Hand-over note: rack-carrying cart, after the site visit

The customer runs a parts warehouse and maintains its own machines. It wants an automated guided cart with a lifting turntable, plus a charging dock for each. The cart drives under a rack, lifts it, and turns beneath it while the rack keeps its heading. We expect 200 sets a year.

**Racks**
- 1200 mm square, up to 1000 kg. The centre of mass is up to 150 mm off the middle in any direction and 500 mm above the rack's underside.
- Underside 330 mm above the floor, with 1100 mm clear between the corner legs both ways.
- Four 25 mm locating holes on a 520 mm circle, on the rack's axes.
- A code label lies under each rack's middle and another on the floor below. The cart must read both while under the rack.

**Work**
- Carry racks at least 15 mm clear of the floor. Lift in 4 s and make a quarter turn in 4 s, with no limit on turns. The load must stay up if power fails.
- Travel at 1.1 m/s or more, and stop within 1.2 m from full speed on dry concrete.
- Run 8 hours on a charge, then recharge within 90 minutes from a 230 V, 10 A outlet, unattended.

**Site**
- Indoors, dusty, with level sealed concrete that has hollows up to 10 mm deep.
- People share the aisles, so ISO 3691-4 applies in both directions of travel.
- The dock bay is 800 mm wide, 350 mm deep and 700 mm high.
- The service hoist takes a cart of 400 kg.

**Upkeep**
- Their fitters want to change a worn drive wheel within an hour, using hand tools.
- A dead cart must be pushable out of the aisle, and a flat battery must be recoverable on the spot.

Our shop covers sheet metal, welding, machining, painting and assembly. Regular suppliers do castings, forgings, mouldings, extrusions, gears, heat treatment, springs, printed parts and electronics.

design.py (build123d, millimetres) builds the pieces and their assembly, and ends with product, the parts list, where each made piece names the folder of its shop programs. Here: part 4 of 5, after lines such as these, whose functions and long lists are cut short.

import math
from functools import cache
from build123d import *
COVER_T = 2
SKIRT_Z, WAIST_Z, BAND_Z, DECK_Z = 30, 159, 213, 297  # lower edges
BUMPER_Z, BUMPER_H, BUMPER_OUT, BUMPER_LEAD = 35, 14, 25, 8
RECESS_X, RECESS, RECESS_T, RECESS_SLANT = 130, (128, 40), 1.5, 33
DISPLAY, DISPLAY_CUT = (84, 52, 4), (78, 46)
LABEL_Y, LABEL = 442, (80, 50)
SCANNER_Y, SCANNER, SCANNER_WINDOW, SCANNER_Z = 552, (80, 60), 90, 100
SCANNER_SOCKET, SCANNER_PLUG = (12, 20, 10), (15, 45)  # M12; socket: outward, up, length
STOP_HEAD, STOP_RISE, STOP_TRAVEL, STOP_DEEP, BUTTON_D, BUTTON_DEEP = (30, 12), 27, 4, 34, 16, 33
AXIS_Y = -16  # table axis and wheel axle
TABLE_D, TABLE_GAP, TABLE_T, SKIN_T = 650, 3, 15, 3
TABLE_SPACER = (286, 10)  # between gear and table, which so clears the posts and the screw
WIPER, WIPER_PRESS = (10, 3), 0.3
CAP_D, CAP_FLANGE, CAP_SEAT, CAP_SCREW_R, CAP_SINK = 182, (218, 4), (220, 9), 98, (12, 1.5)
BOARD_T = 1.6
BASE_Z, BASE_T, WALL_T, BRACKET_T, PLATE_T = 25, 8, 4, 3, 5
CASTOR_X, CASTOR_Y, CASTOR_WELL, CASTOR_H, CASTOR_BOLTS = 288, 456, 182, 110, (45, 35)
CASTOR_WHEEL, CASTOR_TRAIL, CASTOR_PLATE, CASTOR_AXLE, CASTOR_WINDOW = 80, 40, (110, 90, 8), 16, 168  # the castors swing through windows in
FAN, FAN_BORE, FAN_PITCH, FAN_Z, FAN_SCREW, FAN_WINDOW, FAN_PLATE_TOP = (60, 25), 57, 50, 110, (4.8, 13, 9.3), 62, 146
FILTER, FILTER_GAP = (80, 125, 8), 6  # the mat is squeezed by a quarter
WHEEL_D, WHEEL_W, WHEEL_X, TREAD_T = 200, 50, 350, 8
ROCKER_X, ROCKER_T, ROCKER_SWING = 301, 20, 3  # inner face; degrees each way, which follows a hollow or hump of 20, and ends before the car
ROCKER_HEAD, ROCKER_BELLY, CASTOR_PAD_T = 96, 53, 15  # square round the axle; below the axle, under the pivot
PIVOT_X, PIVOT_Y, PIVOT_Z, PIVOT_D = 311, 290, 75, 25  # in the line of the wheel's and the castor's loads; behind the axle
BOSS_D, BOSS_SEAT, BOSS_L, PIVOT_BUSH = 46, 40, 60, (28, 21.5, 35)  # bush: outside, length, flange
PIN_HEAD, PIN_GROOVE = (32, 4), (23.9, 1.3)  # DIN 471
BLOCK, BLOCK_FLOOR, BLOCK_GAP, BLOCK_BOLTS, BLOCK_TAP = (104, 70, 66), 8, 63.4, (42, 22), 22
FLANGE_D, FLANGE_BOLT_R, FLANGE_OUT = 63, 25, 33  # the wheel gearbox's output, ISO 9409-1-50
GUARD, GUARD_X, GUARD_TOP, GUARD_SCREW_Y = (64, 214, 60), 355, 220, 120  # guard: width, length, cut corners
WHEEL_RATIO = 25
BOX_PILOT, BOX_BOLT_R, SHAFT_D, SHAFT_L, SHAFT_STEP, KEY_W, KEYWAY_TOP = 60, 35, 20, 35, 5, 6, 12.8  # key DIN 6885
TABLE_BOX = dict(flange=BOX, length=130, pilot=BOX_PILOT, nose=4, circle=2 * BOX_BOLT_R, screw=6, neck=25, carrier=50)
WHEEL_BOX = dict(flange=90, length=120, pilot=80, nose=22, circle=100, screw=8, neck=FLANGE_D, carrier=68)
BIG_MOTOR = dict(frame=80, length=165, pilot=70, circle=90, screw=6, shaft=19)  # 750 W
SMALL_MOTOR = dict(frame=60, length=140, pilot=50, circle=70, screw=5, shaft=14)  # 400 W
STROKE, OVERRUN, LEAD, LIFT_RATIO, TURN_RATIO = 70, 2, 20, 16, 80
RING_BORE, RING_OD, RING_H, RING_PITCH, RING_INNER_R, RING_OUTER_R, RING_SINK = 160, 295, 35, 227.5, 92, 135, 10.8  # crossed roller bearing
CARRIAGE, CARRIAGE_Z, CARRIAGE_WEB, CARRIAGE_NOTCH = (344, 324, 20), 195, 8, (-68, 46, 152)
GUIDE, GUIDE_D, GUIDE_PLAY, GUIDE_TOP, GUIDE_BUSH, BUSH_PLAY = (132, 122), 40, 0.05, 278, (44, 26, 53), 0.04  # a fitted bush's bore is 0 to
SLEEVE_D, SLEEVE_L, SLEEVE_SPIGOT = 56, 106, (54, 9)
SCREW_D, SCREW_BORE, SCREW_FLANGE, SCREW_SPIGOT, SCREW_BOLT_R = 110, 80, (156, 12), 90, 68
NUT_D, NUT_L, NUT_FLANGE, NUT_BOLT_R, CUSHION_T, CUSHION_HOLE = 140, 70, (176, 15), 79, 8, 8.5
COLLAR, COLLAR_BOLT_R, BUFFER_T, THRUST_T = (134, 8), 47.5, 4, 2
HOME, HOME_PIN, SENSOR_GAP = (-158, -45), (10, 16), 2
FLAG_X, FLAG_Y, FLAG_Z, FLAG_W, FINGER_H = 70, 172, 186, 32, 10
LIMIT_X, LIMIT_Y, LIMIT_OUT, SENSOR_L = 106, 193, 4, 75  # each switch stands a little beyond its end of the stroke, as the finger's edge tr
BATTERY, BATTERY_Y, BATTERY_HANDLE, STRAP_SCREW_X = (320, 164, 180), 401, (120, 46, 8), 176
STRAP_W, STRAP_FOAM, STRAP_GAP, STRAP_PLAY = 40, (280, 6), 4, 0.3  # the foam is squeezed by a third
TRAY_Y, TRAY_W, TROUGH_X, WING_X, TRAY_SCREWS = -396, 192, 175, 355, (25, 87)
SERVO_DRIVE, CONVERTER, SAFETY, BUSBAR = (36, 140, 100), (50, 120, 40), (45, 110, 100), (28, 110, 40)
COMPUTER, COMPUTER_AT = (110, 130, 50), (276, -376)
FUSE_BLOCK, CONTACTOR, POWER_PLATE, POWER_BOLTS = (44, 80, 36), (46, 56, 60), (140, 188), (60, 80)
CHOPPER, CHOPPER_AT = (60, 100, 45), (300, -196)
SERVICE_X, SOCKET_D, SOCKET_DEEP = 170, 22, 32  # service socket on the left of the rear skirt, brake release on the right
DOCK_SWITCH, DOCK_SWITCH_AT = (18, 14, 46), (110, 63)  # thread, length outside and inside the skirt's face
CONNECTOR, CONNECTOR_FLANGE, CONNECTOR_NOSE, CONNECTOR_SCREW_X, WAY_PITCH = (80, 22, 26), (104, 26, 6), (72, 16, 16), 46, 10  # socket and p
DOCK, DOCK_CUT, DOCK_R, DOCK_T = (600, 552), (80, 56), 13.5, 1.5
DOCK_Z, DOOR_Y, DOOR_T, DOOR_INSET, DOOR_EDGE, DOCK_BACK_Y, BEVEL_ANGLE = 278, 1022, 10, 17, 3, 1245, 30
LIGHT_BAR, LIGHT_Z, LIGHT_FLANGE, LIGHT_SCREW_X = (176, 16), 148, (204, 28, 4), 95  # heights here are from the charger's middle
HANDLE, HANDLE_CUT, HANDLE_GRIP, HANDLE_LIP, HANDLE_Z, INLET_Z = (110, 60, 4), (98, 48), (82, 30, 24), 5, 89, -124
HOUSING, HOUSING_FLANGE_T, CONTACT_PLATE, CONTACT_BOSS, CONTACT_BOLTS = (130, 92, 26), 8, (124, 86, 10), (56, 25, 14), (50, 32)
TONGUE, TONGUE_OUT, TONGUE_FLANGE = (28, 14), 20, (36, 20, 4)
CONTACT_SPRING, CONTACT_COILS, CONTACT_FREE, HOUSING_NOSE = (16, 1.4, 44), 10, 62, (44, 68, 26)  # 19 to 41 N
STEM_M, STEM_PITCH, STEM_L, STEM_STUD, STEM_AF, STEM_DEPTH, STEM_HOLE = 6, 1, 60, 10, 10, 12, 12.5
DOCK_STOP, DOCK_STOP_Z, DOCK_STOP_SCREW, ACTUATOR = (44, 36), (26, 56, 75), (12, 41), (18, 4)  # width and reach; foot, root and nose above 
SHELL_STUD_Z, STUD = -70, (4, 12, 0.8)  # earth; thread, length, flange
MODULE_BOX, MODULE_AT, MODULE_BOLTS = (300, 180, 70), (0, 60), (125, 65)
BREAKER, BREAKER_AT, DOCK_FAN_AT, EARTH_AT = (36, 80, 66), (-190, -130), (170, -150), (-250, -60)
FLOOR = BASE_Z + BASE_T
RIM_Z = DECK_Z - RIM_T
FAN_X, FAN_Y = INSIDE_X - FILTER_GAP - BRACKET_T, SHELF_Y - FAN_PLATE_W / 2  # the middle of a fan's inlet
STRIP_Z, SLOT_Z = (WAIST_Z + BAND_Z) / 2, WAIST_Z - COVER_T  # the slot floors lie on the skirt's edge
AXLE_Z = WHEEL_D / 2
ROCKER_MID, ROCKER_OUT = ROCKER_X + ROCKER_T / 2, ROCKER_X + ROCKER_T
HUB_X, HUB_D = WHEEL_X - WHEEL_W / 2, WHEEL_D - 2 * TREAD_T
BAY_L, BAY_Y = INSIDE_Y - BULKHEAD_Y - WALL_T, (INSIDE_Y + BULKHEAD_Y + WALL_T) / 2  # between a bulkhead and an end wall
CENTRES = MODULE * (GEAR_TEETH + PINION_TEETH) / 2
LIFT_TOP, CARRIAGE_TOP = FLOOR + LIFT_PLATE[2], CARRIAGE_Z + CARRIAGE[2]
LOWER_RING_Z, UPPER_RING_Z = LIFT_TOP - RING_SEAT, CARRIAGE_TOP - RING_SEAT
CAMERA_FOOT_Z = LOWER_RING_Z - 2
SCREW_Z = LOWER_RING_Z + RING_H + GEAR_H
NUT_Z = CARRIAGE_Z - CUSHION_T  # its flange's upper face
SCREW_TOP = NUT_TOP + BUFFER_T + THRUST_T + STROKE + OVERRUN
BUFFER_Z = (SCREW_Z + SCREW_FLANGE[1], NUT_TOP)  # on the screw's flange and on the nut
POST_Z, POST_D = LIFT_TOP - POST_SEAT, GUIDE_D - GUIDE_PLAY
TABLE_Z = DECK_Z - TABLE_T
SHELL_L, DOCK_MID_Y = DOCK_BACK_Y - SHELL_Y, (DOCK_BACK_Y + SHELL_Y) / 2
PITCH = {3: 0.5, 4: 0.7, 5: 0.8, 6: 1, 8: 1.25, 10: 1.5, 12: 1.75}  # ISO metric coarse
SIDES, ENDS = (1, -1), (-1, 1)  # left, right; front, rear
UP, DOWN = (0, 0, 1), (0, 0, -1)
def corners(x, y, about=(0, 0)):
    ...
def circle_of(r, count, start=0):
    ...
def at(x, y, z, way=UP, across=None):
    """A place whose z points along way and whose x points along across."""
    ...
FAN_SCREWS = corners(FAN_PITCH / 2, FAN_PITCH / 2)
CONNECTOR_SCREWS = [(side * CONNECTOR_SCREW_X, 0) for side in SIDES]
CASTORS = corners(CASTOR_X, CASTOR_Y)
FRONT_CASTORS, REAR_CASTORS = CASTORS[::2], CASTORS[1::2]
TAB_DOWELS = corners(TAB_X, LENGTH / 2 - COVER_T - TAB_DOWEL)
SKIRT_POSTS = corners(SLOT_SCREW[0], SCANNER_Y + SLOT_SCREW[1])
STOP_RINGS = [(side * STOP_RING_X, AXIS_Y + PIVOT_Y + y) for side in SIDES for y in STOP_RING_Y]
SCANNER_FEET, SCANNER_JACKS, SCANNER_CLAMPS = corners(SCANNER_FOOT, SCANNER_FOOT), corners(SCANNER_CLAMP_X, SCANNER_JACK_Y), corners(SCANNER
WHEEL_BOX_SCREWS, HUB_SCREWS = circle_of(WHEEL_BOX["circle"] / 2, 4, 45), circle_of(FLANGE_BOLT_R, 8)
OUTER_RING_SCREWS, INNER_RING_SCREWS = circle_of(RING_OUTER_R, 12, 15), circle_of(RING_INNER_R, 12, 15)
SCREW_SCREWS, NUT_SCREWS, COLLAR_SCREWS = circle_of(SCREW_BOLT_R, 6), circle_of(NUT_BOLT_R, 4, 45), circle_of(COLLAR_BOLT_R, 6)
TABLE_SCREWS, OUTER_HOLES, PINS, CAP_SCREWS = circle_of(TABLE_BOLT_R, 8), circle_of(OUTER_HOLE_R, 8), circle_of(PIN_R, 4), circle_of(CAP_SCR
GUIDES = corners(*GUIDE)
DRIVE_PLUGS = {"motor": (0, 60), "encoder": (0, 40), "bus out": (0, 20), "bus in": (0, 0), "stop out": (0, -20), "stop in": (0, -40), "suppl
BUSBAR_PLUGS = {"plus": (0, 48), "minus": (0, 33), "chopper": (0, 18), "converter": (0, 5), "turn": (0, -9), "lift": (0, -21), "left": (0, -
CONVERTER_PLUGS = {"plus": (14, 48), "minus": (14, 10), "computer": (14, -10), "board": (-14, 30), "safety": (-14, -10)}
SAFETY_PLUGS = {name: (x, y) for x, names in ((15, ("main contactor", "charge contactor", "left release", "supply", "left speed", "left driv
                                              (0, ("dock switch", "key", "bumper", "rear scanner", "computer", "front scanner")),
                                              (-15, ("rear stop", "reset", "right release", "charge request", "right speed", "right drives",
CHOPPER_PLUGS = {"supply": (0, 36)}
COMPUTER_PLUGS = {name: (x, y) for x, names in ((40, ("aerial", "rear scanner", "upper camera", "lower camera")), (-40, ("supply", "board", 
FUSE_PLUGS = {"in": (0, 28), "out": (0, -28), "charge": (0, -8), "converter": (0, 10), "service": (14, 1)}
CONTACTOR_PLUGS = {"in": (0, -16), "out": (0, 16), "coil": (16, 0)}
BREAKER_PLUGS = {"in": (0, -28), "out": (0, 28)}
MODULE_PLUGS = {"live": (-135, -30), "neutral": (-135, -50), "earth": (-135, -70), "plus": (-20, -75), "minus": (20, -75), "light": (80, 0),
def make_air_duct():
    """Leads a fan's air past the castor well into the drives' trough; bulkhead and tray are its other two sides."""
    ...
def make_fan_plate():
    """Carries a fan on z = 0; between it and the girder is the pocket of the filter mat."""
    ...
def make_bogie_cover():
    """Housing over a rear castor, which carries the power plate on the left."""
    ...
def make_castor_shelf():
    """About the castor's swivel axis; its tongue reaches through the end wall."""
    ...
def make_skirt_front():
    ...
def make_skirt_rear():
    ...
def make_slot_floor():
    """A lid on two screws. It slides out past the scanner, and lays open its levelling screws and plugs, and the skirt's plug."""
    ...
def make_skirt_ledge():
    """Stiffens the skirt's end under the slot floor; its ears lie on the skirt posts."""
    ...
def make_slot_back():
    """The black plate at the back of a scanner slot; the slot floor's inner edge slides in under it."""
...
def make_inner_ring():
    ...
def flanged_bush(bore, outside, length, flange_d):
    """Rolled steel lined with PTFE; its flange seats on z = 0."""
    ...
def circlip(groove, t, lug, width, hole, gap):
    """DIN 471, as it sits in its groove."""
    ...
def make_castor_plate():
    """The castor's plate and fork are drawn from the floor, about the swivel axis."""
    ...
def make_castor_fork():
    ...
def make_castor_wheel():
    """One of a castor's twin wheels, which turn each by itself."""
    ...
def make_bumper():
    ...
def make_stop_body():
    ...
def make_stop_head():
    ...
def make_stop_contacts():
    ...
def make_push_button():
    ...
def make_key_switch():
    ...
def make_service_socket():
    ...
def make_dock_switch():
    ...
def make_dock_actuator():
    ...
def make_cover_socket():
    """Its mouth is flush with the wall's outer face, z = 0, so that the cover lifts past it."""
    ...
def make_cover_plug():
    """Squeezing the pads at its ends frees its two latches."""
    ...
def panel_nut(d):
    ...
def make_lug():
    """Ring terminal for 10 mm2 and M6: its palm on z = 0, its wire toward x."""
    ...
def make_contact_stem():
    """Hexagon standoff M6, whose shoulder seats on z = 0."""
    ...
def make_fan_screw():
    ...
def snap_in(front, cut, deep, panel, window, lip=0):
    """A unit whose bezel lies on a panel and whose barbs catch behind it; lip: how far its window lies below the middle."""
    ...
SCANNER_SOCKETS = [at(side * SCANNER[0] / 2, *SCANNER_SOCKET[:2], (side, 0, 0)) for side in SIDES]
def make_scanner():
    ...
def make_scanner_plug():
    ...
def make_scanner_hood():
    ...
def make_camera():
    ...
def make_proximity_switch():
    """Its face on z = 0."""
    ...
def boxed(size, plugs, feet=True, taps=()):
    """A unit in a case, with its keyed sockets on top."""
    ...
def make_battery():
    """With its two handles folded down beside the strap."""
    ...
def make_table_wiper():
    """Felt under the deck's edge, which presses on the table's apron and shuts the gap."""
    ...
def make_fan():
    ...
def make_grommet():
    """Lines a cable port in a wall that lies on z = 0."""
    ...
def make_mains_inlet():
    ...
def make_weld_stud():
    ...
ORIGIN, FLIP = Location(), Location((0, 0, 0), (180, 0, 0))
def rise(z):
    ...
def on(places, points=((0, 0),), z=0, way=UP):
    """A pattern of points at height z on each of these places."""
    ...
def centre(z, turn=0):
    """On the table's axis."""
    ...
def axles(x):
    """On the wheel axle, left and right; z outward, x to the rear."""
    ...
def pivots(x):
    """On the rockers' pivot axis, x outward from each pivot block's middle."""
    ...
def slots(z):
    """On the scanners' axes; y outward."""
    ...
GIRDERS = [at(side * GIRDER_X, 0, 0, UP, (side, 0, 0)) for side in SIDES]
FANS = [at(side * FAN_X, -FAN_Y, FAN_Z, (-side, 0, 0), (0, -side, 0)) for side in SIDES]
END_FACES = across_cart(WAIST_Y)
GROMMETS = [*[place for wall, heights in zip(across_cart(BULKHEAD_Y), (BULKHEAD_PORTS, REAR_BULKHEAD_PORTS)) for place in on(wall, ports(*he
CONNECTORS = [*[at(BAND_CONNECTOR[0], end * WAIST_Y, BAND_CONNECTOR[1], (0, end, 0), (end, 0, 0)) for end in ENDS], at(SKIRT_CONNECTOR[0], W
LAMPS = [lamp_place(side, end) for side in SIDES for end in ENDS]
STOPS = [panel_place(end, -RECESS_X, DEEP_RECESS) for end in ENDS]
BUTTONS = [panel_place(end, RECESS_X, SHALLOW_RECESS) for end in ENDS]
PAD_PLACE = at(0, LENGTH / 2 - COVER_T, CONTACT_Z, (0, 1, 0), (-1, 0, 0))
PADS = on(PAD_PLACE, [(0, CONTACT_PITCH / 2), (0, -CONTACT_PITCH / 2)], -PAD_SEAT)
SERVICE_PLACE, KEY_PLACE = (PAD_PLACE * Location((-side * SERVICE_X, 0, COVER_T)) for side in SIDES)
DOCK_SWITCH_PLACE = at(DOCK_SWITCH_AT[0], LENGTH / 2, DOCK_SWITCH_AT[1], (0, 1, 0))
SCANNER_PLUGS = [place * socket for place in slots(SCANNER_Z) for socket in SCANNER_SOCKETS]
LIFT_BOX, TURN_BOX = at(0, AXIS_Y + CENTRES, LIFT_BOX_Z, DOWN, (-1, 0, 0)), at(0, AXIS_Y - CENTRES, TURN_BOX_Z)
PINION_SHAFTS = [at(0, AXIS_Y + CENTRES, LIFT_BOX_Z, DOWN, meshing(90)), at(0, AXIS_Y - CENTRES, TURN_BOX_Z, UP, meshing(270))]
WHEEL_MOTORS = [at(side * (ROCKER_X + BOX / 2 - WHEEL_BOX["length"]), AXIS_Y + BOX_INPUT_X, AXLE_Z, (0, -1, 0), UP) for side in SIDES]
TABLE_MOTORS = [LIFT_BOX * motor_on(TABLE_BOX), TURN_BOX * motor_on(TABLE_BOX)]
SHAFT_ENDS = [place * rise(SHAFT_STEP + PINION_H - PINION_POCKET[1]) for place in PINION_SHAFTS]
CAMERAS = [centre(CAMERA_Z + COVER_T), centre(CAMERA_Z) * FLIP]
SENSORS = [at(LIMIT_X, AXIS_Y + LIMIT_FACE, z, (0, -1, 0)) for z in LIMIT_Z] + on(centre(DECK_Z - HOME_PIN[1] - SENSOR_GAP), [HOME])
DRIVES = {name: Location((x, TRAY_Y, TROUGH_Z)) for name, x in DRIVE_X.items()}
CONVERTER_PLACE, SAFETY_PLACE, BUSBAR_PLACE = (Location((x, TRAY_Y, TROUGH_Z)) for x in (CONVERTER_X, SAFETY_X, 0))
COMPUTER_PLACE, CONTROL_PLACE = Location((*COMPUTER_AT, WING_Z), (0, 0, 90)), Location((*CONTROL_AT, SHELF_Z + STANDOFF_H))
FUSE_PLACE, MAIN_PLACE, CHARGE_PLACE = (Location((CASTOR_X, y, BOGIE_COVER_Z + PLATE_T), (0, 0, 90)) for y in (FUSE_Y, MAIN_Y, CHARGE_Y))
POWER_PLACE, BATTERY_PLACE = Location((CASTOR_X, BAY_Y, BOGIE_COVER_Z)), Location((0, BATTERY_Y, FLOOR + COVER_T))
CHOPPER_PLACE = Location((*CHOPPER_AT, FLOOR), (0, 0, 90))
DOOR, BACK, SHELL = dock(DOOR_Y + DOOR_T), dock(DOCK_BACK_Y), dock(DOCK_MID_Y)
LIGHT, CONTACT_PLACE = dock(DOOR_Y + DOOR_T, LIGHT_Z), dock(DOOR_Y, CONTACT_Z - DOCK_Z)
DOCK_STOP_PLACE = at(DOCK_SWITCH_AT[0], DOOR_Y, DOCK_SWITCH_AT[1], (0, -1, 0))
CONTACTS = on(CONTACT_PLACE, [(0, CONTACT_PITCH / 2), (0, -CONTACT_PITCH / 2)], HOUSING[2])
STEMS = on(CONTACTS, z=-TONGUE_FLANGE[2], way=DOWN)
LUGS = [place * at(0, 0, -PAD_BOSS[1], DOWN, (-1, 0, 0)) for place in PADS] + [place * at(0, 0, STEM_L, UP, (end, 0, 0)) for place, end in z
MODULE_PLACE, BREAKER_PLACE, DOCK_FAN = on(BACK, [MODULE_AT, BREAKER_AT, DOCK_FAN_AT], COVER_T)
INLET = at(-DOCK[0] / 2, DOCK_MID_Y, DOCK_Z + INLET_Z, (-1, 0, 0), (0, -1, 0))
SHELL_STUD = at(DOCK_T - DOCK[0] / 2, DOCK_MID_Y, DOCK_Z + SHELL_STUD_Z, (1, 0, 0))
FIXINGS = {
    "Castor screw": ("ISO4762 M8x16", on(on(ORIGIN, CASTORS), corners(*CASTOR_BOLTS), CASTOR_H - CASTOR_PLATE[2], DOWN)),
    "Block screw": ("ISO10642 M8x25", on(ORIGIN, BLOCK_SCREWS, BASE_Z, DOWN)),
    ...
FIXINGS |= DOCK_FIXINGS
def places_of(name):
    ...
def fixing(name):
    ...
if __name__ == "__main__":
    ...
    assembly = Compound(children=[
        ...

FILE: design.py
        *[at(x, y, CASTOR_H, UP, (y, 0, 0)) * make_castor_shelf() for x, y in FRONT_CASTORS],  # Castor shelf
        *[Location((side * (FAN_X - FAN[1] + TROUGH_X + PLATE_T) / 2, 0, 0)) * make_air_duct() for side in SIDES],  # Air duct
        *[place * make_fan_plate() for place in FANS],  # Fan plate
        *[at(0, BAY_Y, 0, UP, (side, 0, 0)) * make_bogie_cover() for side in SIDES],  # Bogie cover
        *[place * make_grommet() for place in GROMMETS],  # Grommet
        *[place * make_castor_plate() for place in on(ORIGIN, CASTORS)],  # Castor plate
        *[place * make_castor_fork() for place in on(ORIGIN, CASTORS)],  # Castor fork
        *[at(x, y + CASTOR_TRAIL, CASTOR_WHEEL / 2, (side, 0, 0)) * make_castor_wheel() for x, y in CASTORS for side in SIDES],  # Castor wheels
        *[place * make_fan() for place in FANS + [DOCK_FAN]],  # Fan
        *[place * make_fan_screw() for place in on(FANS, FAN_SCREWS, -BRACKET_T, DOWN)],  # Fan screw
        *[place * make_filter_mat() for place in on(FANS, [(0, FLOOR - FAN_Z)], -BRACKET_T - FILTER_GAP)],  # Filter mat
        # bogies
        *[Location((side * PIVOT_X, AXIS_Y + PIVOT_Y, FLOOR)) * make_pivot_block() for side in SIDES],  # Pivot block
        *[place * make_pivot_pin() for place in pivots(BLOCK[0] / 2)],  # Pivot pin
        *[place * circlip(PIN_GROOVE[0], 1.2, 4.4, 3, 2, 4.2) for place in pivots(-BLOCK[0] / 2 - 1.35)],  # Pivot circlip
        *[at(side * ROCKER_MID, AXIS_Y, AXLE_Z, (1, 0, 0)) * make_rocker() for side in SIDES],  # Rocker
        *[place * make_pivot_boss() for place in pivots(0)],  # Pivot boss
        *[at(x, y, CASTOR_H + CASTOR_PAD_T / 2, (0, 0, x), (x, 0, 0)) * make_castor_pad() for x, y in REAR_CASTORS],  # Castor pad
        *[place * turn * rise(BOSS_L / 2) * flanged_bush(PIVOT_D, *PIVOT_BUSH) for place in pivots(0) for turn in (ORIGIN, FLIP)],  # Pivot bush
        *[place * make_wheel_hub() for place in axles(HUB_X)],  # Wheel hub
        *[place * make_tread() for place in axles(HUB_X)],  # Tread
        *[place * gearbox_housing(WHEEL_BOX, BIG_MOTOR) for place in axles(ROCKER_X)],  # Wheel gearbox
        *[place * make_wheel_output() for place in axles(ROCKER_X)],  # Wheel gearbox output
        *[place * gearbox_input(**BIG_MOTOR) for place in WHEEL_MOTORS],  # Wheel gearbox input
        *[place * motor_case(**BIG_MOTOR) for place in WHEEL_MOTORS],  # Wheel motor
        *[place * motor_rotor(**BIG_MOTOR) for place in WHEEL_MOTORS],  # Wheel motor rotor
        *[place * make_stop_ring() for place in on(ORIGIN, STOP_RINGS, FLOOR)],  # Stop ring
        *[Location((side * GUARD_X, AXIS_Y, FLOOR)) * make_wheel_guard() for side in SIDES],  # Wheel guard
        # lift and turn
        centre(FLOOR) * make_lift_plate(),  # Lift plate-1
        *[place * make_post_socket() for place in on(centre(LIFT_TOP), GUIDES)],  # Post socket
        *[place * make_guide_post() for place in on(centre(POST_Z), GUIDES)],  # Guide post
        *[place * make_outer_ring() for place in (centre(LOWER_RING_Z), centre(UPPER_RING_Z))],  # Main bearing outer ring
        *[place * make_inner_ring() for place in (centre(LOWER_RING_Z), centre(UPPER_RING_Z))],  # Main bearing inner ring
        centre(LOWER_RING_Z + RING_H) * make_screw_gear(),  # Screw gear-1
        centre(SCREW_Z) * make_ball_screw(),  # Ball screw-1
        centre(NUT_Z) * make_ball_nut(),  # Ball nut-1
        centre(NUT_Z) * make_nut_cushion(),  # Nut cushion-1
        *[place * make_shoulder_screw() for place in on(centre(NUT_Z), NUT_SCREWS)],  # Ball nut bolt
        *[centre(z) * make_lift_buffer() for z in BUFFER_Z],  # Lift buffer
        *[centre(z + BUFFER_T) * make_thrust_washer() for z in BUFFER_Z],  # Thrust washer
        centre(SCREW_TOP) * make_stop_collar(),  # Stop collar-1
        centre(CARRIAGE_Z) * make_carriage(),  # Carriage-1
        *[place * make_guide_sleeve() for place in on(centre(CARRIAGE_Z), GUIDES)],  # Guide sleeve
        *[place * flanged_bush(GUIDE_D + BUSH_PLAY, *GUIDE_BUSH) for z, way in ((SLEEVE_SPIGOT[1], UP), (-SLEEVE_L, DOWN)) for place in on(centre(CARRIAGE_Z), GUIDES, z, way)],  # Guide bush
        centre(UPPER_RING_Z + RING_H) * make_table_gear(),  # Table gear-1
        Location((0, AXIS_Y + CENTRES, LIFT_TOP)) * make_lift_bracket(),  # Lift bracket-1
        Location((0, AXIS_Y - CENTRES, CARRIAGE_TOP)) * make_turn_bracket(),  # Turn bracket-1
        LIFT_BOX * gearbox_housing(TABLE_BOX, SMALL_MOTOR),  # Lift gearbox-1
        PINION_SHAFTS[0] * make_gearbox_output(),  # Lift gearbox output-1
        TABLE_MOTORS[0] * gearbox_input(**SMALL_MOTOR),  # Lift gearbox input-1
        TURN_BOX * gearbox_housing(TABLE_BOX, SMALL_MOTOR),  # Turn gearbox-1
        PINION_SHAFTS[1] * make_gearbox_output(),  # Turn gearbox output-1
        TABLE_MOTORS[1] * gearbox_input(**SMALL_MOTOR),  # Turn gearbox input-1
        *[place * motor_case(**SMALL_MOTOR) for place in TABLE_MOTORS],  # Table motor
        *[place * motor_rotor(**SMALL_MOTOR) for place in TABLE_MOTORS],  # Table motor rotor
        *[place * make_pinion() for place in on(PINION_SHAFTS, z=SHAFT_STEP)],  # Pinion
        *[place * make_shaft_cap() for place in SHAFT_ENDS],  # Shaft cap
        centre(CAMERA_FOOT_Z) * make_camera_bracket(),  # Camera bracket-1
        centre(CAMERA_FOOT_Z + COVER_T) * make_camera_tube(),  # Camera tube-1
        *[place * make_camera() for place in CAMERAS],  # Code camera
        Location((LIMIT_X, AXIS_Y + LIMIT_Y, LIFT_TOP)) * make_sensor_bracket(),  # Sensor bracket-1
        Location((FLAG_X, AXIS_Y + FLAG_Y, CARRIAGE_TOP)) * make_lift_flag(),  # Lift flag-1
        *[place * make_proximity_switch() for place in SENSORS],  # Proximity switch
        centre(TABLE_Z - TABLE_SPACER[1]) * make_table_spacer(),  # Table spacer-1
        centre(TABLE_Z) * make_table_plate(),  # Table plate-1
        centre(DECK_Z) * make_table_apron(),  # Table apron-1
        centre(DECK_Z) * make_table_skin(),  # Table skin-1
        *[place * make_locating_pin() for place in on(centre(DECK_Z + SKIN_T), PINS)],  # Locating pin
        centre(DECK_Z - CAP_SEAT[1]) * make_centre_cap(),  # Centre cap-1
        # skirt
        ORIGIN * make_skirt_front(),  # Skirt front-1
        ORIGIN * make_skirt_rear(),  # Skirt rear-1
        *[place * make_slot_floor() for place in slots(SLOT_Z)],  # Slot floor
        *[place * make_skirt_ledge() for place in slots(SLOT_Z - COVER_T)],  # Skirt ledge
        *[place * make_slot_back() for place in END_FACES],  # Slot back
        *[at(x, y, FLOOR, UP, (y, 0, 0)) * make_skirt_tab() for x, y in TAB_DOWELS],  # Skirt tab
        *[place * make_skirt_post() for place in on(ORIGIN, SKIRT_POSTS, FLOOR)],  # Skirt post
        rise(BUMPER_Z) * make_bumper(),  # Bumper-1
        *[place * make_scanner_bracket() for place in slots(SCANNER_Z)],  # Scanner bracket
        *[place * make_scanner() for place in slots(SCANNER_Z)],  # Scanner
        *[place * make_scanner_hood() for place in slots(SCANNER_Z + SCANNER[1])],  # Scanner hood
        *[place * make_scanner_plug() for place in SCANNER_PLUGS],  # Scanner plug
        PAD_PLACE * make_pad_carrier(),  # Pad carrier-1
        *[place * make_charging_pad() for place in PADS],  # Charging pad
        *[place * make_lug() for place in LUGS],  # Lug
        SERVICE_PLACE * make_service_socket(),  # Service socket-1
        SERVICE_PLACE * rise(-COVER_T) * panel_nut(SOCKET_D),  # Service socket nut-1
        KEY_PLACE * make_key_switch(),  # Brake release switch-1
        KEY_PLACE * rise(-COVER_T) * panel_nut(BUTTON_D),  # Brake release nut-1
        DOCK_SWITCH_PLACE * make_dock_switch(),  # Dock switch-1
        *[DOCK_SWITCH_PLACE * place * panel_nut(DOCK_SWITCH[0]) for place in (FLIP, rise(-COVER_T))],  # Dock switch nut
        *[place * make_waist_strip() for place in on(GIRDERS, z=STRIP_Z)],  # Waist strip
        # band and deck
        ORIGIN * make_band_front(),  # Band front-1
        ORIGIN * make_band_rear(),  # Band rear-1
        rise(RIM_Z) * make_band_rim(),  # Band rim-1
        *[place * make_slot_ceiling() for place in slots(BAND_Z)],  # Slot ceiling
        *[place * make_deep_recess() for place in on(STOPS, z=-RECESS_T)],  # Deep recess
        *[place * make_shallow_recess() for place in on(BUTTONS, z=-RECESS_T)],  # Shallow recess
        *[place * make_stop_body() for place in STOPS],  # Stop button
        *[place * make_stop_head() for place in STOPS],  # Stop button head
        *[place * make_stop_contacts() for place in STOPS],  # Stop button contacts
        *[place * panel_nut(BUTTON_D) for place in on(STOPS, z=-RECESS_T)],  # Stop button nut
        *[place * make_push_button() for place in BUTTONS],  # Push button
        *[place * panel_nut(BUTTON_D) for place in on(BUTTONS, z=-RECESS_T)],  # Push button nut
        panel_place(-1) * snap_in(DISPLAY, DISPLAY_CUT, 22, COVER_T, (56, 42, 1)),  # Display-1
        panel_place(1) * snap_in(DISPLAY, DISPLAY_CUT, 22, COVER_T, (68, 36, 0.5)),  # Aerial-1
        *[place * make_lamp_lens() for place in LAMPS],  # Lamp lens
        *[place * make_lamp_board() for place in on(LAMPS, z=-COVER_T - BOARD_T)],  # Lamp board
        rise(DECK_Z) * make_deck(),  # Deck-1
        Location((0, LABEL_Y, DECK_Z - 1)) * make_name_plate(),  # Name plate-1
        centre(DECK_Z - WIPER[1]) * make_table_wiper(),  # Table wiper-1
        # electrics
        Location((0, BATTERY_Y, FLOOR)) * make_battery_tray(),  # Battery tray-1
        BATTERY_PLACE * make_battery(),  # Battery-1
        BATTERY_PLACE * make_battery_strap(),  # Battery strap-1
        BATTERY_PLACE * rise(BATTERY[2] + STRAP_GAP) * make_strap_foam(),  # Strap foam-1
        POWER_PLACE * make_power_plate(),  # Power plate-1
        FUSE_PLACE * boxed(FUSE_BLOCK, FUSE_PLUGS),  # Fuse block-1
        *[place * boxed(CONTACTOR, CONTACTOR_PLUGS) for place in (MAIN_PLACE, CHARGE_PLACE)],  # Contactor
        Location((0, TRAY_Y, 0)) * make_electronics_tray(),  # Electronics tray-1
        *[place * boxed(SERVO_DRIVE, DRIVE_PLUGS) for place in DRIVES.values()],  # Servo drive
        CONVERTER_PLACE * boxed(CONVERTER, CONVERTER_PLUGS),  # Converter-1
        SAFETY_PLACE * boxed(SAFETY, SAFETY_PLUGS),  # Safety controller-1
        BUSBAR_PLACE * boxed(BUSBAR, BUSBAR_PLUGS),  # Distribution block-1
        COMPUTER_PLACE * boxed(COMPUTER, COMPUTER_PLUGS),  # Computer-1
        CONTROL_PLACE * make_control_board(),  # Control board-1
        CHOPPER_PLACE * boxed(CHOPPER, CHOPPER_PLUGS),  # Brake chopper-1
        *[place * make_cover_socket() for place in CONNECTORS],  # Cover socket
        *[place * make_cover_plug() for place in CONNECTORS],  # Cover plug
        # charger
        SHELL * make_charger_shell(),  # Charger shell-1
        at(0, DOOR_Y + DOOR_T, DOCK_Z, (0, 1, 0), (-1, 0, 0)) * make_charger_front(),  # Charger front-1
        *[BACK * Location((0, end * (DOCK[1] / 2 - DOCK_T), COVER_T), (0, 0, 90 - 90 * end)) * make_charger_rail() for end in ENDS],  # Charger rail
        BACK * make_charger_back(),  # Charger back-1
        DOOR * make_charger_door(),  # Charger face-1
        LIGHT * make_light_bar(),  # Light bar-1
        LIGHT * rise(-LIGHT_FLANGE[2] - BOARD_T) * make_light_board(),  # Light board-1
        CONTACT_PLACE * make_contact_housing(),  # Contact housing-1
        CONTACT_PLACE * rise(HOUSING[2]) * make_contact_plate(),  # Contact plate-1
        *[place * make_contact() for place in CONTACTS],  # Contact
        *[place * make_contact_stem() for place in STEMS],  # Contact stem
        *[place * make_contact_spring() for place in on(CONTACTS, z=-TONGUE_FLANGE[2] - CONTACT_SPRING[2])],  # Contact spring
        DOCK_STOP_PLACE * make_dock_stop(),  # Dock stop-1
        DOCK_STOP_PLACE * rise(DOCK_STOP[1] - ACTUATOR[1]) * make_dock_actuator(),  # Dock actuator-1
        *[at(0, DOCK_MID_Y, 0, (0, -side, 0), (side, 0, 0)) * make_charger_foot() for side in SIDES],  # Charger foot
        *[at(side * DOCK[0] / 2, DOCK_MID_Y, DOCK_Z + HANDLE_Z, (side, 0, 0), (0, side, 0)) * snap_in(HANDLE, HANDLE_CUT, 22, DOCK_T, HANDLE_GRIP, HANDLE_LIP) for side in SIDES],  # Handle
        SHELL_STUD * make_weld_stud(),  # Shell stud-1
        INLET * make_mains_inlet(),  # Mains inlet-1
        MODULE_PLACE * boxed(MODULE_BOX, MODULE_PLUGS, feet=False, taps=corners(*MODULE_BOLTS)),  # Charger module-1
        BREAKER_PLACE * boxed(BREAKER, BREAKER_PLUGS),  # Breaker-1
        # fixings
        *[place * fixing("Castor screw") for place in places_of("Castor screw")],  # Castor screw
        *[place * fixing("Block screw") for place in places_of("Block screw")],  # Block screw
        *[place * fixing("Wheel gearbox screw") for place in places_of("Wheel gearbox screw")],  # Wheel gearbox screw
        *[place * fixing("Hub screw") for place in places_of("Hub screw")],  # Hub screw
        *[place * fixing("Guard screw") for place in places_of("Guard screw")],  # Guard screw
        *[place * fixing("Wheel motor screw") for place in places_of("Wheel motor screw")],  # Wheel motor screw
        *[place * fixing("Shaft screw") for place in places_of("Shaft screw")],  # Shaft screw
        *[place * fixing("Lift dowel") for place in places_of("Lift dowel")],  # Lift dowel
        *[place * fixing("Lift plate screw") for place in places_of("Lift plate screw")],  # Lift plate screw
        *[place * fixing("Outer ring screw") for place in places_of("Outer ring screw")],  # Outer ring screw
        *[place * fixing("Inner ring screw") for place in places_of("Inner ring screw")],  # Inner ring screw
        *[place * fixing("Ball screw bolt") for place in places_of("Ball screw bolt")],  # Ball screw bolt
        *[place * fixing("Collar screw") for place in places_of("Collar screw")],  # Collar screw
        *[place * fixing("Gearbox screw") for place in places_of("Gearbox screw")],  # Gearbox screw
        *[place * fixing("Lift bracket screw") for place in places_of("Lift bracket screw")],  # Lift bracket screw
        *[place * fixing("Turn bracket screw") for place in places_of("Turn bracket screw")],  # Turn bracket screw
        *[place * fixing("Table motor screw") for place in places_of("Table motor screw")],  # Table motor screw
        *[place * fixing("Camera screw") for place in places_of("Camera screw")],  # Camera screw
        *[place * fixing("Camera nut") for place in places_of("Camera nut")],  # Camera nut
        *[place * fixing("Camera bracket screw") for place in places_of("Camera bracket screw")],  # Camera bracket screw
        *[place * fixing("Sensor bracket screw") for place in places_of("Sensor bracket screw")],  # Sensor bracket screw
        *[place * fixing("Flag screw") for place in places_of("Flag screw")],  # Flag screw
        *[place * fixing("Sensor nut") for place in places_of("Sensor nut")],  # Sensor nut
        *[place * fixing("Home pin") for place in places_of("Home pin")],  # Home pin
        *[place * fixing("Table washer") for place in places_of("Table washer")],  # Table washer
        *[place * fixing("Table screw") for place in places_of("Table screw")],  # Table screw
        *[place * fixing("Pin screw") for place in places_of("Pin screw")],  # Pin screw
        *[place * fixing("Apron screw") for place in places_of("Apron screw")],  # Apron screw
        *[place * fixing("Cap screw") for place in places_of("Cap screw")],  # Cap screw
        *[place * fixing("Eye point plug") for place in places_of("Eye point plug")],  # Eye point plug
        *[place * fixing("Skirt screw") for place in places_of("Skirt screw")],  # Skirt screw
        *[place * fixing("Skirt dowel") for place in places_of("Skirt dowel")],  # Skirt dowel
        *[place * fixing("Scanner jack screw") for place in places_of("Scanner jack screw")],  # Scanner jack screw
        *[place * fixing("Scanner clamp screw") for place in places_of("Scanner clamp screw")],  # Scanner clamp screw
        *[place * fixing("Scanner screw") for place in places_of("Scanner screw")],  # Scanner screw
        *[place * fixing("Slot screw") for place in places_of("Slot screw")],  # Slot screw
        *[place * fixing("Slot back screw") for place in places_of("Slot back screw")],  # Slot back screw
        *[place * fixing("Connector screw") for place in places_of("Connector screw")],  # Connector screw
        *[place * fixing("Chopper screw") for place in places_of("Chopper screw")],  # Chopper screw
        *[place * fixing("Pad screw") for place in places_of("Pad screw")],  # Pad screw

        *[place * fixing("Lug washer") for place in places_of("Lug washer")],  # Lug washer
        *[place * fixing("Lug screw") for place in places_of("Lug screw")],  # Lug screw
        *[place * fixing("Carrier screw") for place in places_of("Carrier screw")],  # Carrier screw
        *[place * fixing("Strip screw") for place in places_of("Strip screw")],  # Strip screw
        *[place * fixing("Lamp screw") for place in places_of("Lamp screw")],  # Lamp screw
        *[place * fixing("Rim screw") for place in places_of("Rim screw")],  # Rim screw
        *[place * fixing("Deck screw") for place in places_of("Deck screw")],  # Deck screw
        *[place * fixing("Strap screw") for place in places_of("Strap screw")],  # Strap screw
        *[place * fixing("Trough screw") for place in places_of("Trough screw")],  # Trough screw
        *[place * fixing("Shelf screw") for place in places_of("Shelf screw")],  # Shelf screw
        *[place * fixing("Power plate screw") for place in places_of("Power plate screw")],  # Power plate screw
        *[place * fixing("Tray unit screw") for place in places_of("Tray unit screw")],  # Tray unit screw
        *[place * fixing("Power unit screw") for place in places_of("Power unit screw")],  # Power unit screw
        *[place * fixing("Standoff") for place in places_of("Standoff")],  # Standoff
        *[place * fixing("Board screw") for place in places_of("Board screw")],  # Board screw
        *[place * fixing("Door screw") for place in places_of("Door screw")],  # Door screw
        *[place * fixing("Light screw") for place in places_of("Light screw")],  # Light screw
        *[place * fixing("Contact washer") for place in places_of("Contact washer")],  # Contact washer
        *[place * fixing("Contact screw") for place in places_of("Contact screw")],  # Contact screw
        *[place * fixing("Contact nut") for place in places_of("Contact nut")],  # Contact nut
        *[place * fixing("Dock stop screw") for place in places_of("Dock stop screw")],  # Dock stop screw
        *[place * fixing("Foot screw") for place in places_of("Foot screw")],  # Foot screw
        *[place * fixing("Inlet screw") for place in places_of("Inlet screw")],  # Inlet screw
        *[place * fixing("Inlet nut") for place in places_of("Inlet nut")],  # Inlet nut
        *[place * fixing("Module screw") for place in places_of("Module screw")],  # Module screw
        *[place * fixing("Breaker screw") for place in places_of("Breaker screw")],  # Breaker screw
        *[place * fixing("Breaker nut") for place in places_of("Breaker nut")],  # Breaker nut
        *[place * fixing("Earth stud") for place in places_of("Earth stud")],  # Earth stud
        *[place * fixing("Earth nut") for place in places_of("Earth nut")],  # Earth nut
        *[place * fixing("Lug nut") for place in places_of("Lug nut")],  # Lug nut
        *[place * fixing("Charger fan screw") for place in places_of("Charger fan screw")],  # Charger fan screw
        *[place * fixing("Charger fan nut") for place in places_of("Charger fan nut")],  # Charger fan nut
        *[place * fixing("Back screw") for place in places_of("Back screw")],  # Back screw
    ])

    # ============================================================ the product
    def copies(name, *numbers):
        """Copies of a piece by number; without numbers, all of a fixing or the only one."""
        return [f"{name}-{n}" for n in numbers or range(1, 1 + (len(places_of(name)) if name in FIXINGS else 1))]

    def several(count, *names):
        return [copy for name in names for copy in copies(name, *range(1, count + 1))]

    def one(n, *names):
        return [f"{name}-{n}" for name in names]

    def share(name, n, parts=2):
        """The n-th of equal shares of a fixing: left or right, lower or upper."""
        count = len(places_of(name)) // parts
        return copies(name)[(n - 1) * count:n * count]

    def xyz(place, point=(0, 0, 0)):
        return [round(v, 3) for v in (place * Location(point)).position]

    def way_of(place, way=UP):
        return [round(v, 4) + 0.0 for v in (place * Location(way)).position - place.position]

    def put(pieces, way=UP, travel=300):
        return {"put": [pieces] if isinstance(pieces, str) else pieces, "from": list(way), "travel": travel}

    def lead_in(pieces, *moves):
        return {"put": pieces, "path": [list(move) for move in moves]}

    def fasten(name, which=None, travel=None):
        """A step for each direction from which these fixings come."""
        ways, size = {}, FIXINGS[name][0]
        for copy, place in zip(copies(name), places_of(name)):
            if copy in (which or copies(name)):
                ways.setdefault(tuple(way_of(place)), []).append(copy)
        return [put(group, way, travel or 4 + (int(size.split("x")[1]) if "x" in size else 20)) for way, group in ways.items()]

    def group(name, first, *steps):
        return {"group": name, "steps": [{"put": [first] if isinstance(first, str) else first}, *steps]}

    def made(material, finish, folder=None, **more):
        return {"folder": folder, "material": material, "finish": finish, **more}

    def bought(name, material, finish, grams, **more):
        return {"bought": name, "material": material, "finish": finish, "grams": grams, **more}

    def thread(d, start, end, male=False, pitch=None):
        return {"male": male, "d": d, "pitch": pitch or PITCH[d], "from": list(start), "to": list(end)}

    def taps(d, points, z, depth, place=ORIGIN):
        return [thread(d, xyz(place, (x, y, z)), xyz(place, (x, y, z + depth))) for x, y in points]

    def gearbox(name, unit, box, motor, grams, output_threads):
        holes = taps(box["screw"], circle_of(box["circle"] / 2, 4, 45), 0, -17) + taps(motor["screw"], circle_of(motor["circle"] / 2, 4, 45), 0, 15, motor_on(box))
        return {f"{name} gearbox": bought(unit, "aluminium", "anodised aluminium", grams[0], threads=holes), f"{name} gearbox input": bought(unit, "steel", "steel", 200),
                f"{name} gearbox output": bought(unit, "steel", "steel", grams[1], threads=output_threads)}

    def table_gearbox(name, ratio):
        return gearbox(name, f"right-angle planetary gearbox, size 80, {ratio}:1, sealed, 120 N m, 190 at peak", TABLE_BOX, SMALL_MOTOR, (3300, 900), taps(8, [(0, 0)], SHAFT_L, -19))

    def motor(name, rating, brake, grams):
        unit = f"servo motor 48 V {rating}, 3000 rpm, with 17-bit safety encoder and 24 V spring brake of {brake}"
        return {f"{name} motor": bought(unit, "aluminium", "black paint", 0.75 * grams), f"{name} motor rotor": bought(unit, "steel", "steel", 0.25 * grams)}

    STEEL, SHEET, ALUMINIUM, TURNED = "mild steel S235", "steel DC01", "aluminium 6061-T6", "steel C45"
    ORANGE, BLACK, GREY, ZINC, BARE = "#ff8a0d paint", "#1b1b1c paint", "#48484a paint", "zinc steel", "aluminium"
    CASTOR = "twin-wheel swivel castor 80 mm, 40 trail, polyurethane, 500 kg"
    MAIN_BEARING = "bolted crossed roller bearing 160 x 295 x 35, static 173 kN"
    BALL_SCREW = "hollow ball screw 110 x 20 with flanged nut and wipers, 60 kN"
    WHEEL_GEARBOX = f"right-angle planetary wheel gearbox, size 90, {WHEEL_RATIO}:1, sealed, output flange ISO 9409-1-50 on taper roller bearings, 6.5 kN radial, 120 N m, 190 at peak"
    LINED = "mild steel strip with sintered bronze and PTFE lining"
    KEY_SWITCH = "panel key switch 16 mm, two channels (one NO and one NC contact), 3 A, key held while on"
    CODED_SWITCH = "coded safety switch M18 x 1 with two nuts, 24 V 1 W, two safe outputs, surely on at 15 mm and off at 25"
    COVER_CONNECTOR = "keyed latching panel connector 80 x 22, IP65, touch-safe, with four poles of 40 A, 24 signal poles and one coaxial"
    SERVICE_SOCKET = "round panel socket, two poles, 30 A, touch-safe, with screw cap"
    STOP_BUTTON = "emergency stop switch, all red, flat 30 mm head on a 16 mm barrel, twist to release, two NC contacts"
    PUSH_BUTTON = "panel push button 16 mm, flush, two poles, 3 A, lit 24 V"
    LASER = "safety laser scanner 24 V 4 W, 275 degrees, eight field sets chosen by two-channel inputs, two outputs and Ethernet"
    cart_pieces = {
        **{name: made(STEEL, BLACK) for name in ("Base plate", "Side girder", "Bulkhead", "Rear bulkhead", "End wall", "Rear wall", "Floor rib", "Castor web", "Castor shelf", "Air duct", "Fan plate", "Bogie cover")},
        **{name: made(STEEL, BLACK) for name in ("Rocker", "Pivot boss", "Castor pad", "Lift plate", "Carriage", "Guide sleeve")},
        "Post socket": made("structural steel S355", BLACK),
        **{name: made(SHEET, ORANGE) for name in ("Skirt front", "Skirt rear", "Skirt ledge", "Slot floor", "Band front", "Band rear", "Slot ceiling", "Deep recess", "Shallow recess")},
        **{name: made(STEEL, ORANGE) for name in ("Skirt tab", "Band rim")},
        **{name: made(STEEL, ZINC) for name in ("Scanner bracket", "Sensor bracket", "Camera tube", "Power plate", "Electronics tray")},
        **{name: made(SHEET, ZINC) for name in ("Camera bracket", "Lift flag", "Battery tray", "Battery strap", "Wheel guard")},
        **{name: made(ALUMINIUM, BARE) for name in ("Pivot block", "Wheel hub", "Lift bracket", "Turn bracket", "Table spacer", "Skirt post")},
        **{name: made(TURNED, "blackened steel") for name in ("Stop collar", "Shaft cap", "Pivot pin", "Locating pin")},
        **{name: made("alloy steel 42CrMo4", "steel") for name in ("Screw gear", "Table gear")},
        "Pinion": made("case-hardening steel 16MnCr5", "steel"),
        "Guide post": bought(f"hardened and ground linear shaft 40 f7, cut to {GUIDE_TOP - POST_Z}, ends chamfered", "hardened shaft steel", "ground steel", 2388),
        "Guide bush": bought("flanged composite bush 40 x 44 x 26, flange 53", LINED, "tin-plated steel", 62),
        "Ball nut bolt": bought("shoulder screw 8 x 16, M6, ISO 7379, 12.9", "alloy steel 12.9", "blackened steel", 13.5, threads=[thread(6, (0, 0, -2.6), (0, 0, -11), True)]),
        "Tread": made("TPU", "#b5452a plastic"),
        **{name: made("rubber NBR", "black rubber") for name in ("Stop ring", "Nut cushion", "Lift buffer")},
        "Thrust washer": made(SHEET, GREY),
        "Waist strip": made("aluminium 6063-T6", BLACK),
        "Deck": made(STEEL, GREY),
        "Name plate": made("aluminium 5052-H32", "#c8c8ca paint"),
        "Table plate": made(ALUMINIUM, GREY),
        "Table skin": made("aluminium 5052-H32", "#8e8e90 paint"),
        **{name: made("aluminium 5052-H32", BLACK) for name in ("Table apron", "Slot back")},
        **{name: made("foam", "black rubber") for name in ("Strap foam", "Filter mat")},
        "Table wiper": bought("self-adhesive felt wiper strip 10 x 3, 2.07 m", "felt", "black felt", 20),
        "Centre cap": made("PC", "#48484a plastic"),
        "Lamp lens": made("PC", "#ffe214 plastic"),
        "Lamp board": made("FR4", "white plastic"),
        "Control board": made("FR4", "green plastic"),
        "Pad carrier": made("phenolic laminate", "black plastic"),
        "Charging pad": made("brass C360", "brass"),
        "Lug": bought("bare ring terminal 10 mm2, M6", "copper, tinned", "tin", 3.6),
        **gearbox("Wheel", WHEEL_GEARBOX, WHEEL_BOX, BIG_MOTOR, (3600, 1500), taps(6, HUB_SCREWS, FLANGE_OUT, -14)), **table_gearbox("Lift", LIFT_RATIO), **table_gearbox("Turn", TURN_RATIO),
        **motor("Wheel", "750 W 20 A, 2.4 N m", "3.2 N m, rated for emergency stops of 1 kJ", 3800), **motor("Table", "400 W 11 A, 1.27 N m", "2 N m", 1800),
        "Ball screw": bought(BALL_SCREW, "bearing steel", "ground steel", 7250, threads=taps(8, SCREW_SCREWS, 0, SCREW_FLANGE[1]) + taps(5, COLLAR_SCREWS, SCREW_TOP - SCREW_Z, -12)),
        "Ball nut": bought(BALL_SCREW, "bearing steel", "ground steel", 3900, threads=taps(6, NUT_SCREWS, 0, -NUT_FLANGE[1])),
        "Main bearing outer ring": bought(MAIN_BEARING, "bearing steel", "ground steel", 6546),
        "Main bearing inner ring": bought(MAIN_BEARING, "bearing steel", "ground steel", 4854, threads=taps(10, INNER_RING_SCREWS, RING_H, -RING_H)),
        "Pivot bush": bought("flanged composite bush 25 x 28 x 21.5, flange 35", LINED, "tin-plated steel", 24),
        "Pivot circlip": bought("shaft circlip DIN 471 25 x 1.2, groove 23.9 x 1.3", "spring steel", "blackened spring steel", 1.8, flexible=True),
        "Castor plate": bought(CASTOR, "steel", ZINC, 750),
        "Castor fork": bought(CASTOR, "steel", ZINC, 1000),
        "Castor wheels": bought(CASTOR, "polyurethane on steel", "#b5452a plastic", 375),
        "Bumper": bought("safety edge 25 x 14, self-adhesive, 4.1 m, with 8k2 end resistor", "rubber EPDM", "black plastic", 1300),
        "Grommet": bought("oblong rubber grommet for a 100 x 26 hole, 4 mm panel", "rubber", "black rubber", 9, flexible=True),
        "Fan": bought("ball-bearing cooling fan, 60 square by 25, 24 V 2 W", "pbt, glass-filled", "black plastic", 64),
        "Fan screw": bought("countersunk tapping screw ISO 7050 ST4.8 x 13", "steel", ZINC, 1.7, threads=[thread(FAN_SCREW[0], (0, 0, -2.5), (0, 0, -FAN_SCREW[1]), True, -1.6)]),
        "Scanner": bought(LASER, "aluminium", "black paint", 600, threads=taps(5, SCANNER_FEET, 0, 10) + [thread(12, xyz(socket), xyz(socket, (0, 0, SCANNER_SOCKET[2])), True, 1) for socket in SCANNER_SOCKETS]),
        "Scanner plug": bought("moulded cable plug M12, straight", "TPU", "black plastic", 18, threads=[thread(12, (0, 0, 1), (0, 0, SCANNER_SOCKET[2]), False, 1)]),
        "Scanner hood": bought(LASER, "PC", "#0c7f94 plastic", 70),
        "Code camera": bought("code-reading camera with ring light, power over Ethernet 48 V 3 W, fixed lead with RJ45 plug", "aluminium", "black paint", 90),
        "Proximity switch": bought("inductive proximity switch M12 x 1, 24 V, 4 mm, PNP", "nickel brass", "nickel", 35, threads=[thread(12, (0, 0, 0), (0, 0, 3 - SENSOR_L), True, 1)]),
        "Stop button": bought(STOP_BUTTON, "pa6", "red plastic", 5, threads=[thread(BUTTON_D, (0, 0, -9.5), (0, 0, -0.5), True, 1)]),
        "Stop button head": bought(STOP_BUTTON, "pa6", "red plastic", 6),
        "Stop button contacts": bought(STOP_BUTTON, "pa6", "grey plastic", 5),
        "Stop button nut": bought(STOP_BUTTON, "pa6", "grey plastic", 1.5, threads=[thread(BUTTON_D, (0, 0, -4), (0, 0, 0), False, 1)]),
        "Push button": bought(PUSH_BUTTON, "stainless steel 304", "stainless steel", 16, threads=[thread(BUTTON_D, (0, 0, -15), (0, 0, 0), True, 1)]),
        "Push button nut": bought(PUSH_BUTTON, "nickel brass", "nickel", 2.4, threads=[thread(BUTTON_D, (0, 0, -4), (0, 0, 0), False, 1)]),
        "Brake release switch": bought(KEY_SWITCH, "zinc alloy", "chrome", 28, threads=[thread(BUTTON_D, (0, 0, -15), (0, 0, 0), True, 1)]),
        "Brake release nut": bought(KEY_SWITCH, "nickel brass", "nickel", 2.4, threads=[thread(BUTTON_D, (0, 0, -4), (0, 0, 0), False, 1)]),
        "Dock switch": bought(CODED_SWITCH, "PBT", "red plastic", 40, threads=[thread(DOCK_SWITCH[0], (0, 0, 4 - DOCK_SWITCH[2]), (0, 0, DOCK_SWITCH[1]), True, 1)]),
        "Dock switch nut": bought(CODED_SWITCH, "PBT", "black plastic", 1, threads=[thread(DOCK_SWITCH[0], (0, 0, -4), (0, 0, 0), False, 1)]),
        "Cover socket": bought(COVER_CONNECTOR, "PBT", "black plastic", 60, threads=taps(4, CONNECTOR_SCREWS, -WALL_T, -CONNECTOR_FLANGE[2])),
        "Cover plug": bought(COVER_CONNECTOR, "PBT", "grey plastic", 60),
        "Service socket": bought(SERVICE_SOCKET, "pa6", "black plastic", 25, threads=[thread(SOCKET_D, (0, 0, -14), (0, 0, 0), True, 1.5)]),
        "Service socket nut": bought(SERVICE_SOCKET, "pa6", "black plastic", 1, threads=[thread(SOCKET_D, (0, 0, -4), (0, 0, 0), False, 1.5)]),
        "Display": bought("snap-in battery and status display 24 V 1 W, CAN", "ABS", "black plastic", 70),
        "Aerial": bought("snap-in panel aerial 2.4 and 5 GHz", "ABS", "black plastic", 50),
        "Battery": bought("LiFePO4 battery 51.2 V 36 Ah, 100 A, with folding handles, on-off input, CAN, thermistors and a protection board that wakes on charge", "steel", "#23466e paint", 17500),
        "Fuse block": bought("fuse block 80 V with 100 A, 40 A, 30 A and 10 A fuses", "PBT", "black plastic", 180),
        "Contactor": bought("DC contactor 80 V 150 A, coil 24 V 4 W, with mirror contact", "PBT", "grey plastic", 400),
        "Servo drive": bought("servo drive 48 V, 25 A, 70 A peak, CANopen, soft start, safe stop 1 with monitored ramp, safe torque off, safe speed output, safe brake output with two-channel release input", "aluminium", "dark grey paint", 650),
        "Converter": bought("isolated DC-DC converter 48 V to 24 V, 10 A", "aluminium", "aluminium", 450),
        "Safety controller": bought("safety controller 24 V 5 W with two-axis speed monitor, off-delay timers and an input for an 8k2 safety edge, 24 inputs, 16 outputs", "PC", "yellow plastic", 340),
        "Brake chopper": bought("brake chopper for a 48 V link, on at 60 V, with built-in resistor of 3 ohm, 50 W, 2 kJ a stop, and thermal cut-out", "aluminium", "aluminium", 550),
        "Distribution block": bought("two-pole distribution block 125 A with five 40 A fuses", "PA6", "grey plastic", 200),
        "Computer": bought("fanless navigation computer 24 V 25 W with radio, CAN, outputs and four Ethernet ports, two with power over Ethernet", "aluminium", "black paint", 900),
    }
    dock_pieces = {
        **{name: made(SHEET, ORANGE) for name in ("Charger shell", "Charger front", "Charger back")},
        "Charger rail": made(STEEL, ORANGE),
        "Shell stud": bought("weld stud ISO 13918 PT M4 x 12", "mild steel", "copper", 1.4, threads=[thread(STUD[0], (0, 0, STUD[1]), (0, 0, STUD[2]), True)]),
        "Charger face": made("ABS V0", "#1c1918 plastic"),
        "Light bar": made("PC", "#22e51f plastic"),
        "Light board": made("FR4", "white plastic"),
        "Contact housing": made("phenolic laminate", "black plastic"),
        "Contact plate": made("phenolic laminate", "#c9972b plastic"),
        "Contact": made("brass C360", "brass"),
        "Contact stem": bought("male-female hexagon standoff M6 x 60 + 10, 10 across flats, brass", "brass", "brass", 43.78, threads=[thread(STEM_M, (0, 0, -1.5), (0, 0, -STEM_STUD), True), thread(STEM_M, (0, 0, STEM_L), (0, 0, STEM_L - STEM_DEPTH))]),
        "Contact spring": made("stainless steel 304", "stainless steel"),
        "Dock stop": made("phenolic laminate", "black plastic"),
        "Dock actuator": bought("coded passive actuator disc 18 x 4 for a safety switch", "PBT", "red plastic", 2),
        "Charger foot": made(ALUMINIUM, BLACK),
        "Handle": bought("snap-in flush handle 110 x 60", "ABS", "black plastic", 40),
        "Mains inlet": bought("IEC appliance inlet C14, 10 A, screwed, 6.3 mm tabs", "pa6", "black plastic", 12),
        "Charger module": bought("battery charger module 230 V to 58.4 V 30 A, 1800 W, with battery detection, thermal cut-out and 24 V output", "aluminium", "aluminium", 4200, threads=taps(4, corners(*MODULE_BOLTS), 0, 8)),
        "Breaker": bought("circuit breaker with fuse function 230 V 10 A", "PA6", "white plastic", 200),
    }
    pieces = cart_pieces | dock_pieces | {name: {"bought": size} for name, (size, _) in FIXINGS.items()}
    pieces["Contact"]["threads"] = taps(6, [(0, 0)], -TONGUE_FLANGE[2], STEM_STUD + 2.5)
    pieces["Carriage"]["threads"] = [thread(12, (*HOME, 0), (*HOME, CARRIAGE[2]), False, 1)]
    for name in ("Deck screw", "Slot back screw", "Strip screw", "Cap screw", "Contact screw"):
        pieces[name]["finish"] = "zinc steel"
    for name, piece in pieces.items():
        if "folder" in piece:
            piece["folder"] = name.lower().replace(" ", "_")

    HANDS = {1: "left", 2: "right"}
    CORNERS = {1: "front left", 2: "rear left", 3: "front right", 4: "rear right"}
    bodies = {"frame": ["Base plate-1"]}
    joints, couples, stops, springs, drives = [], [], [], [], []

    def joint(name, kind, parent, members, point, axis, **more):
        bodies[name] = members
        joints.append({"name": name, "type": kind, "on": parent, "moves": name, "at": list(point), "axis": list(axis), **more})

    def gearmotor(name, parent, follows, box, place, motor, n, ratio):
        """The rotor and the gearbox's input, as one body that follows the gearbox's output."""
        joint(f"{name} rotor", "hinge", parent, [f"{motor} motor rotor-{n}", box.replace("-", " input-")], xyz(place), way_of(place))
        couples.append({"follows": f"{name} rotor", "drive": follows, "ratio": ratio, "between": [box.replace("-", " input-"), box.replace("-", " output-")], "unit": True})

    for (n, hand), side in zip(HANDS.items(), SIDES):
        joint(f"{hand} rocker", "hinge", "frame", one(n, "Rocker", "Pivot boss", "Castor pad", "Wheel gearbox", "Wheel motor") + copies("Pivot bush", 2 * n - 1, 2 * n) + one(2 * n, "Castor plate")
              + share("Castor screw", 2 * n, 4) + share("Wheel gearbox screw", n) + share("Wheel motor screw", n), xyz(pivots(0)[n - 1]), (1, 0, 0), range=[-ROCKER_SWING, ROCKER_SWING])
        joint(f"{hand} wheel", "hinge", f"{hand} rocker", one(n, "Wheel hub", "Tread", "Wheel gearbox output") + share("Hub screw", n), (side * WHEEL_X, AXIS_Y, AXLE_Z), (1, 0, 0))
        gearmotor(f"{hand} wheel", f"{hand} rocker", f"{hand} wheel", f"Wheel gearbox-{n}", WHEEL_MOTORS[n - 1], "Wheel", n, side * WHEEL_RATIO)
        stops += [{"joint": f"{hand} rocker", "at": way * ROCKER_SWING, "between": [f"Rocker-{n}", f"Stop ring-{k}"]} for way, k in ((1, 2 * n - 1), (-1, 2 * n))]
        drives.append({"joint": f"{hand} wheel", "by": one(n, "Wheel motor", "Wheel motor rotor"), "rated": 55, "peak": 150, "speed": 631, "brake": True})
    castor_wheels = []
    for (n, corner), (x, y), parent in zip(CORNERS.items(), CASTORS, ("frame", "left rocker", "frame", "right rocker")):
        joint(f"{corner} swivel", "hinge", parent, one(n, "Castor fork"), (x, y, CASTOR_H - 11), UP)
        for k in (1, 2):
            castor_wheels.append([f"{corner} castor {k}", f"Castor wheels-{2 * n - 2 + k}"])
            joint(castor_wheels[-1][0], "hinge", f"{corner} swivel", castor_wheels[-1][1:], (x, y + CASTOR_TRAIL, CASTOR_WHEEL / 2), (1, 0, 0))
    joint("lift", "slide", "frame", one(1, "Carriage", "Ball nut", "Nut cushion", "Turn bracket", "Turn gearbox", "Lift flag") + one(2, "Main bearing outer ring", "Table motor", "Lift buffer", "Thrust washer")
          + several(4, "Guide sleeve", "Ball nut bolt") + several(8, "Guide bush") + ["Proximity switch-3", "Sensor nut-5"] + copies("Turn bracket screw") + copies("Flag screw")
          + share("Outer ring screw", 2) + share("Gearbox screw", 2) + share("Table motor screw", 2), xyz(centre(CARRIAGE_Z)), UP, range=[-OVERRUN, STROKE + OVERRUN])
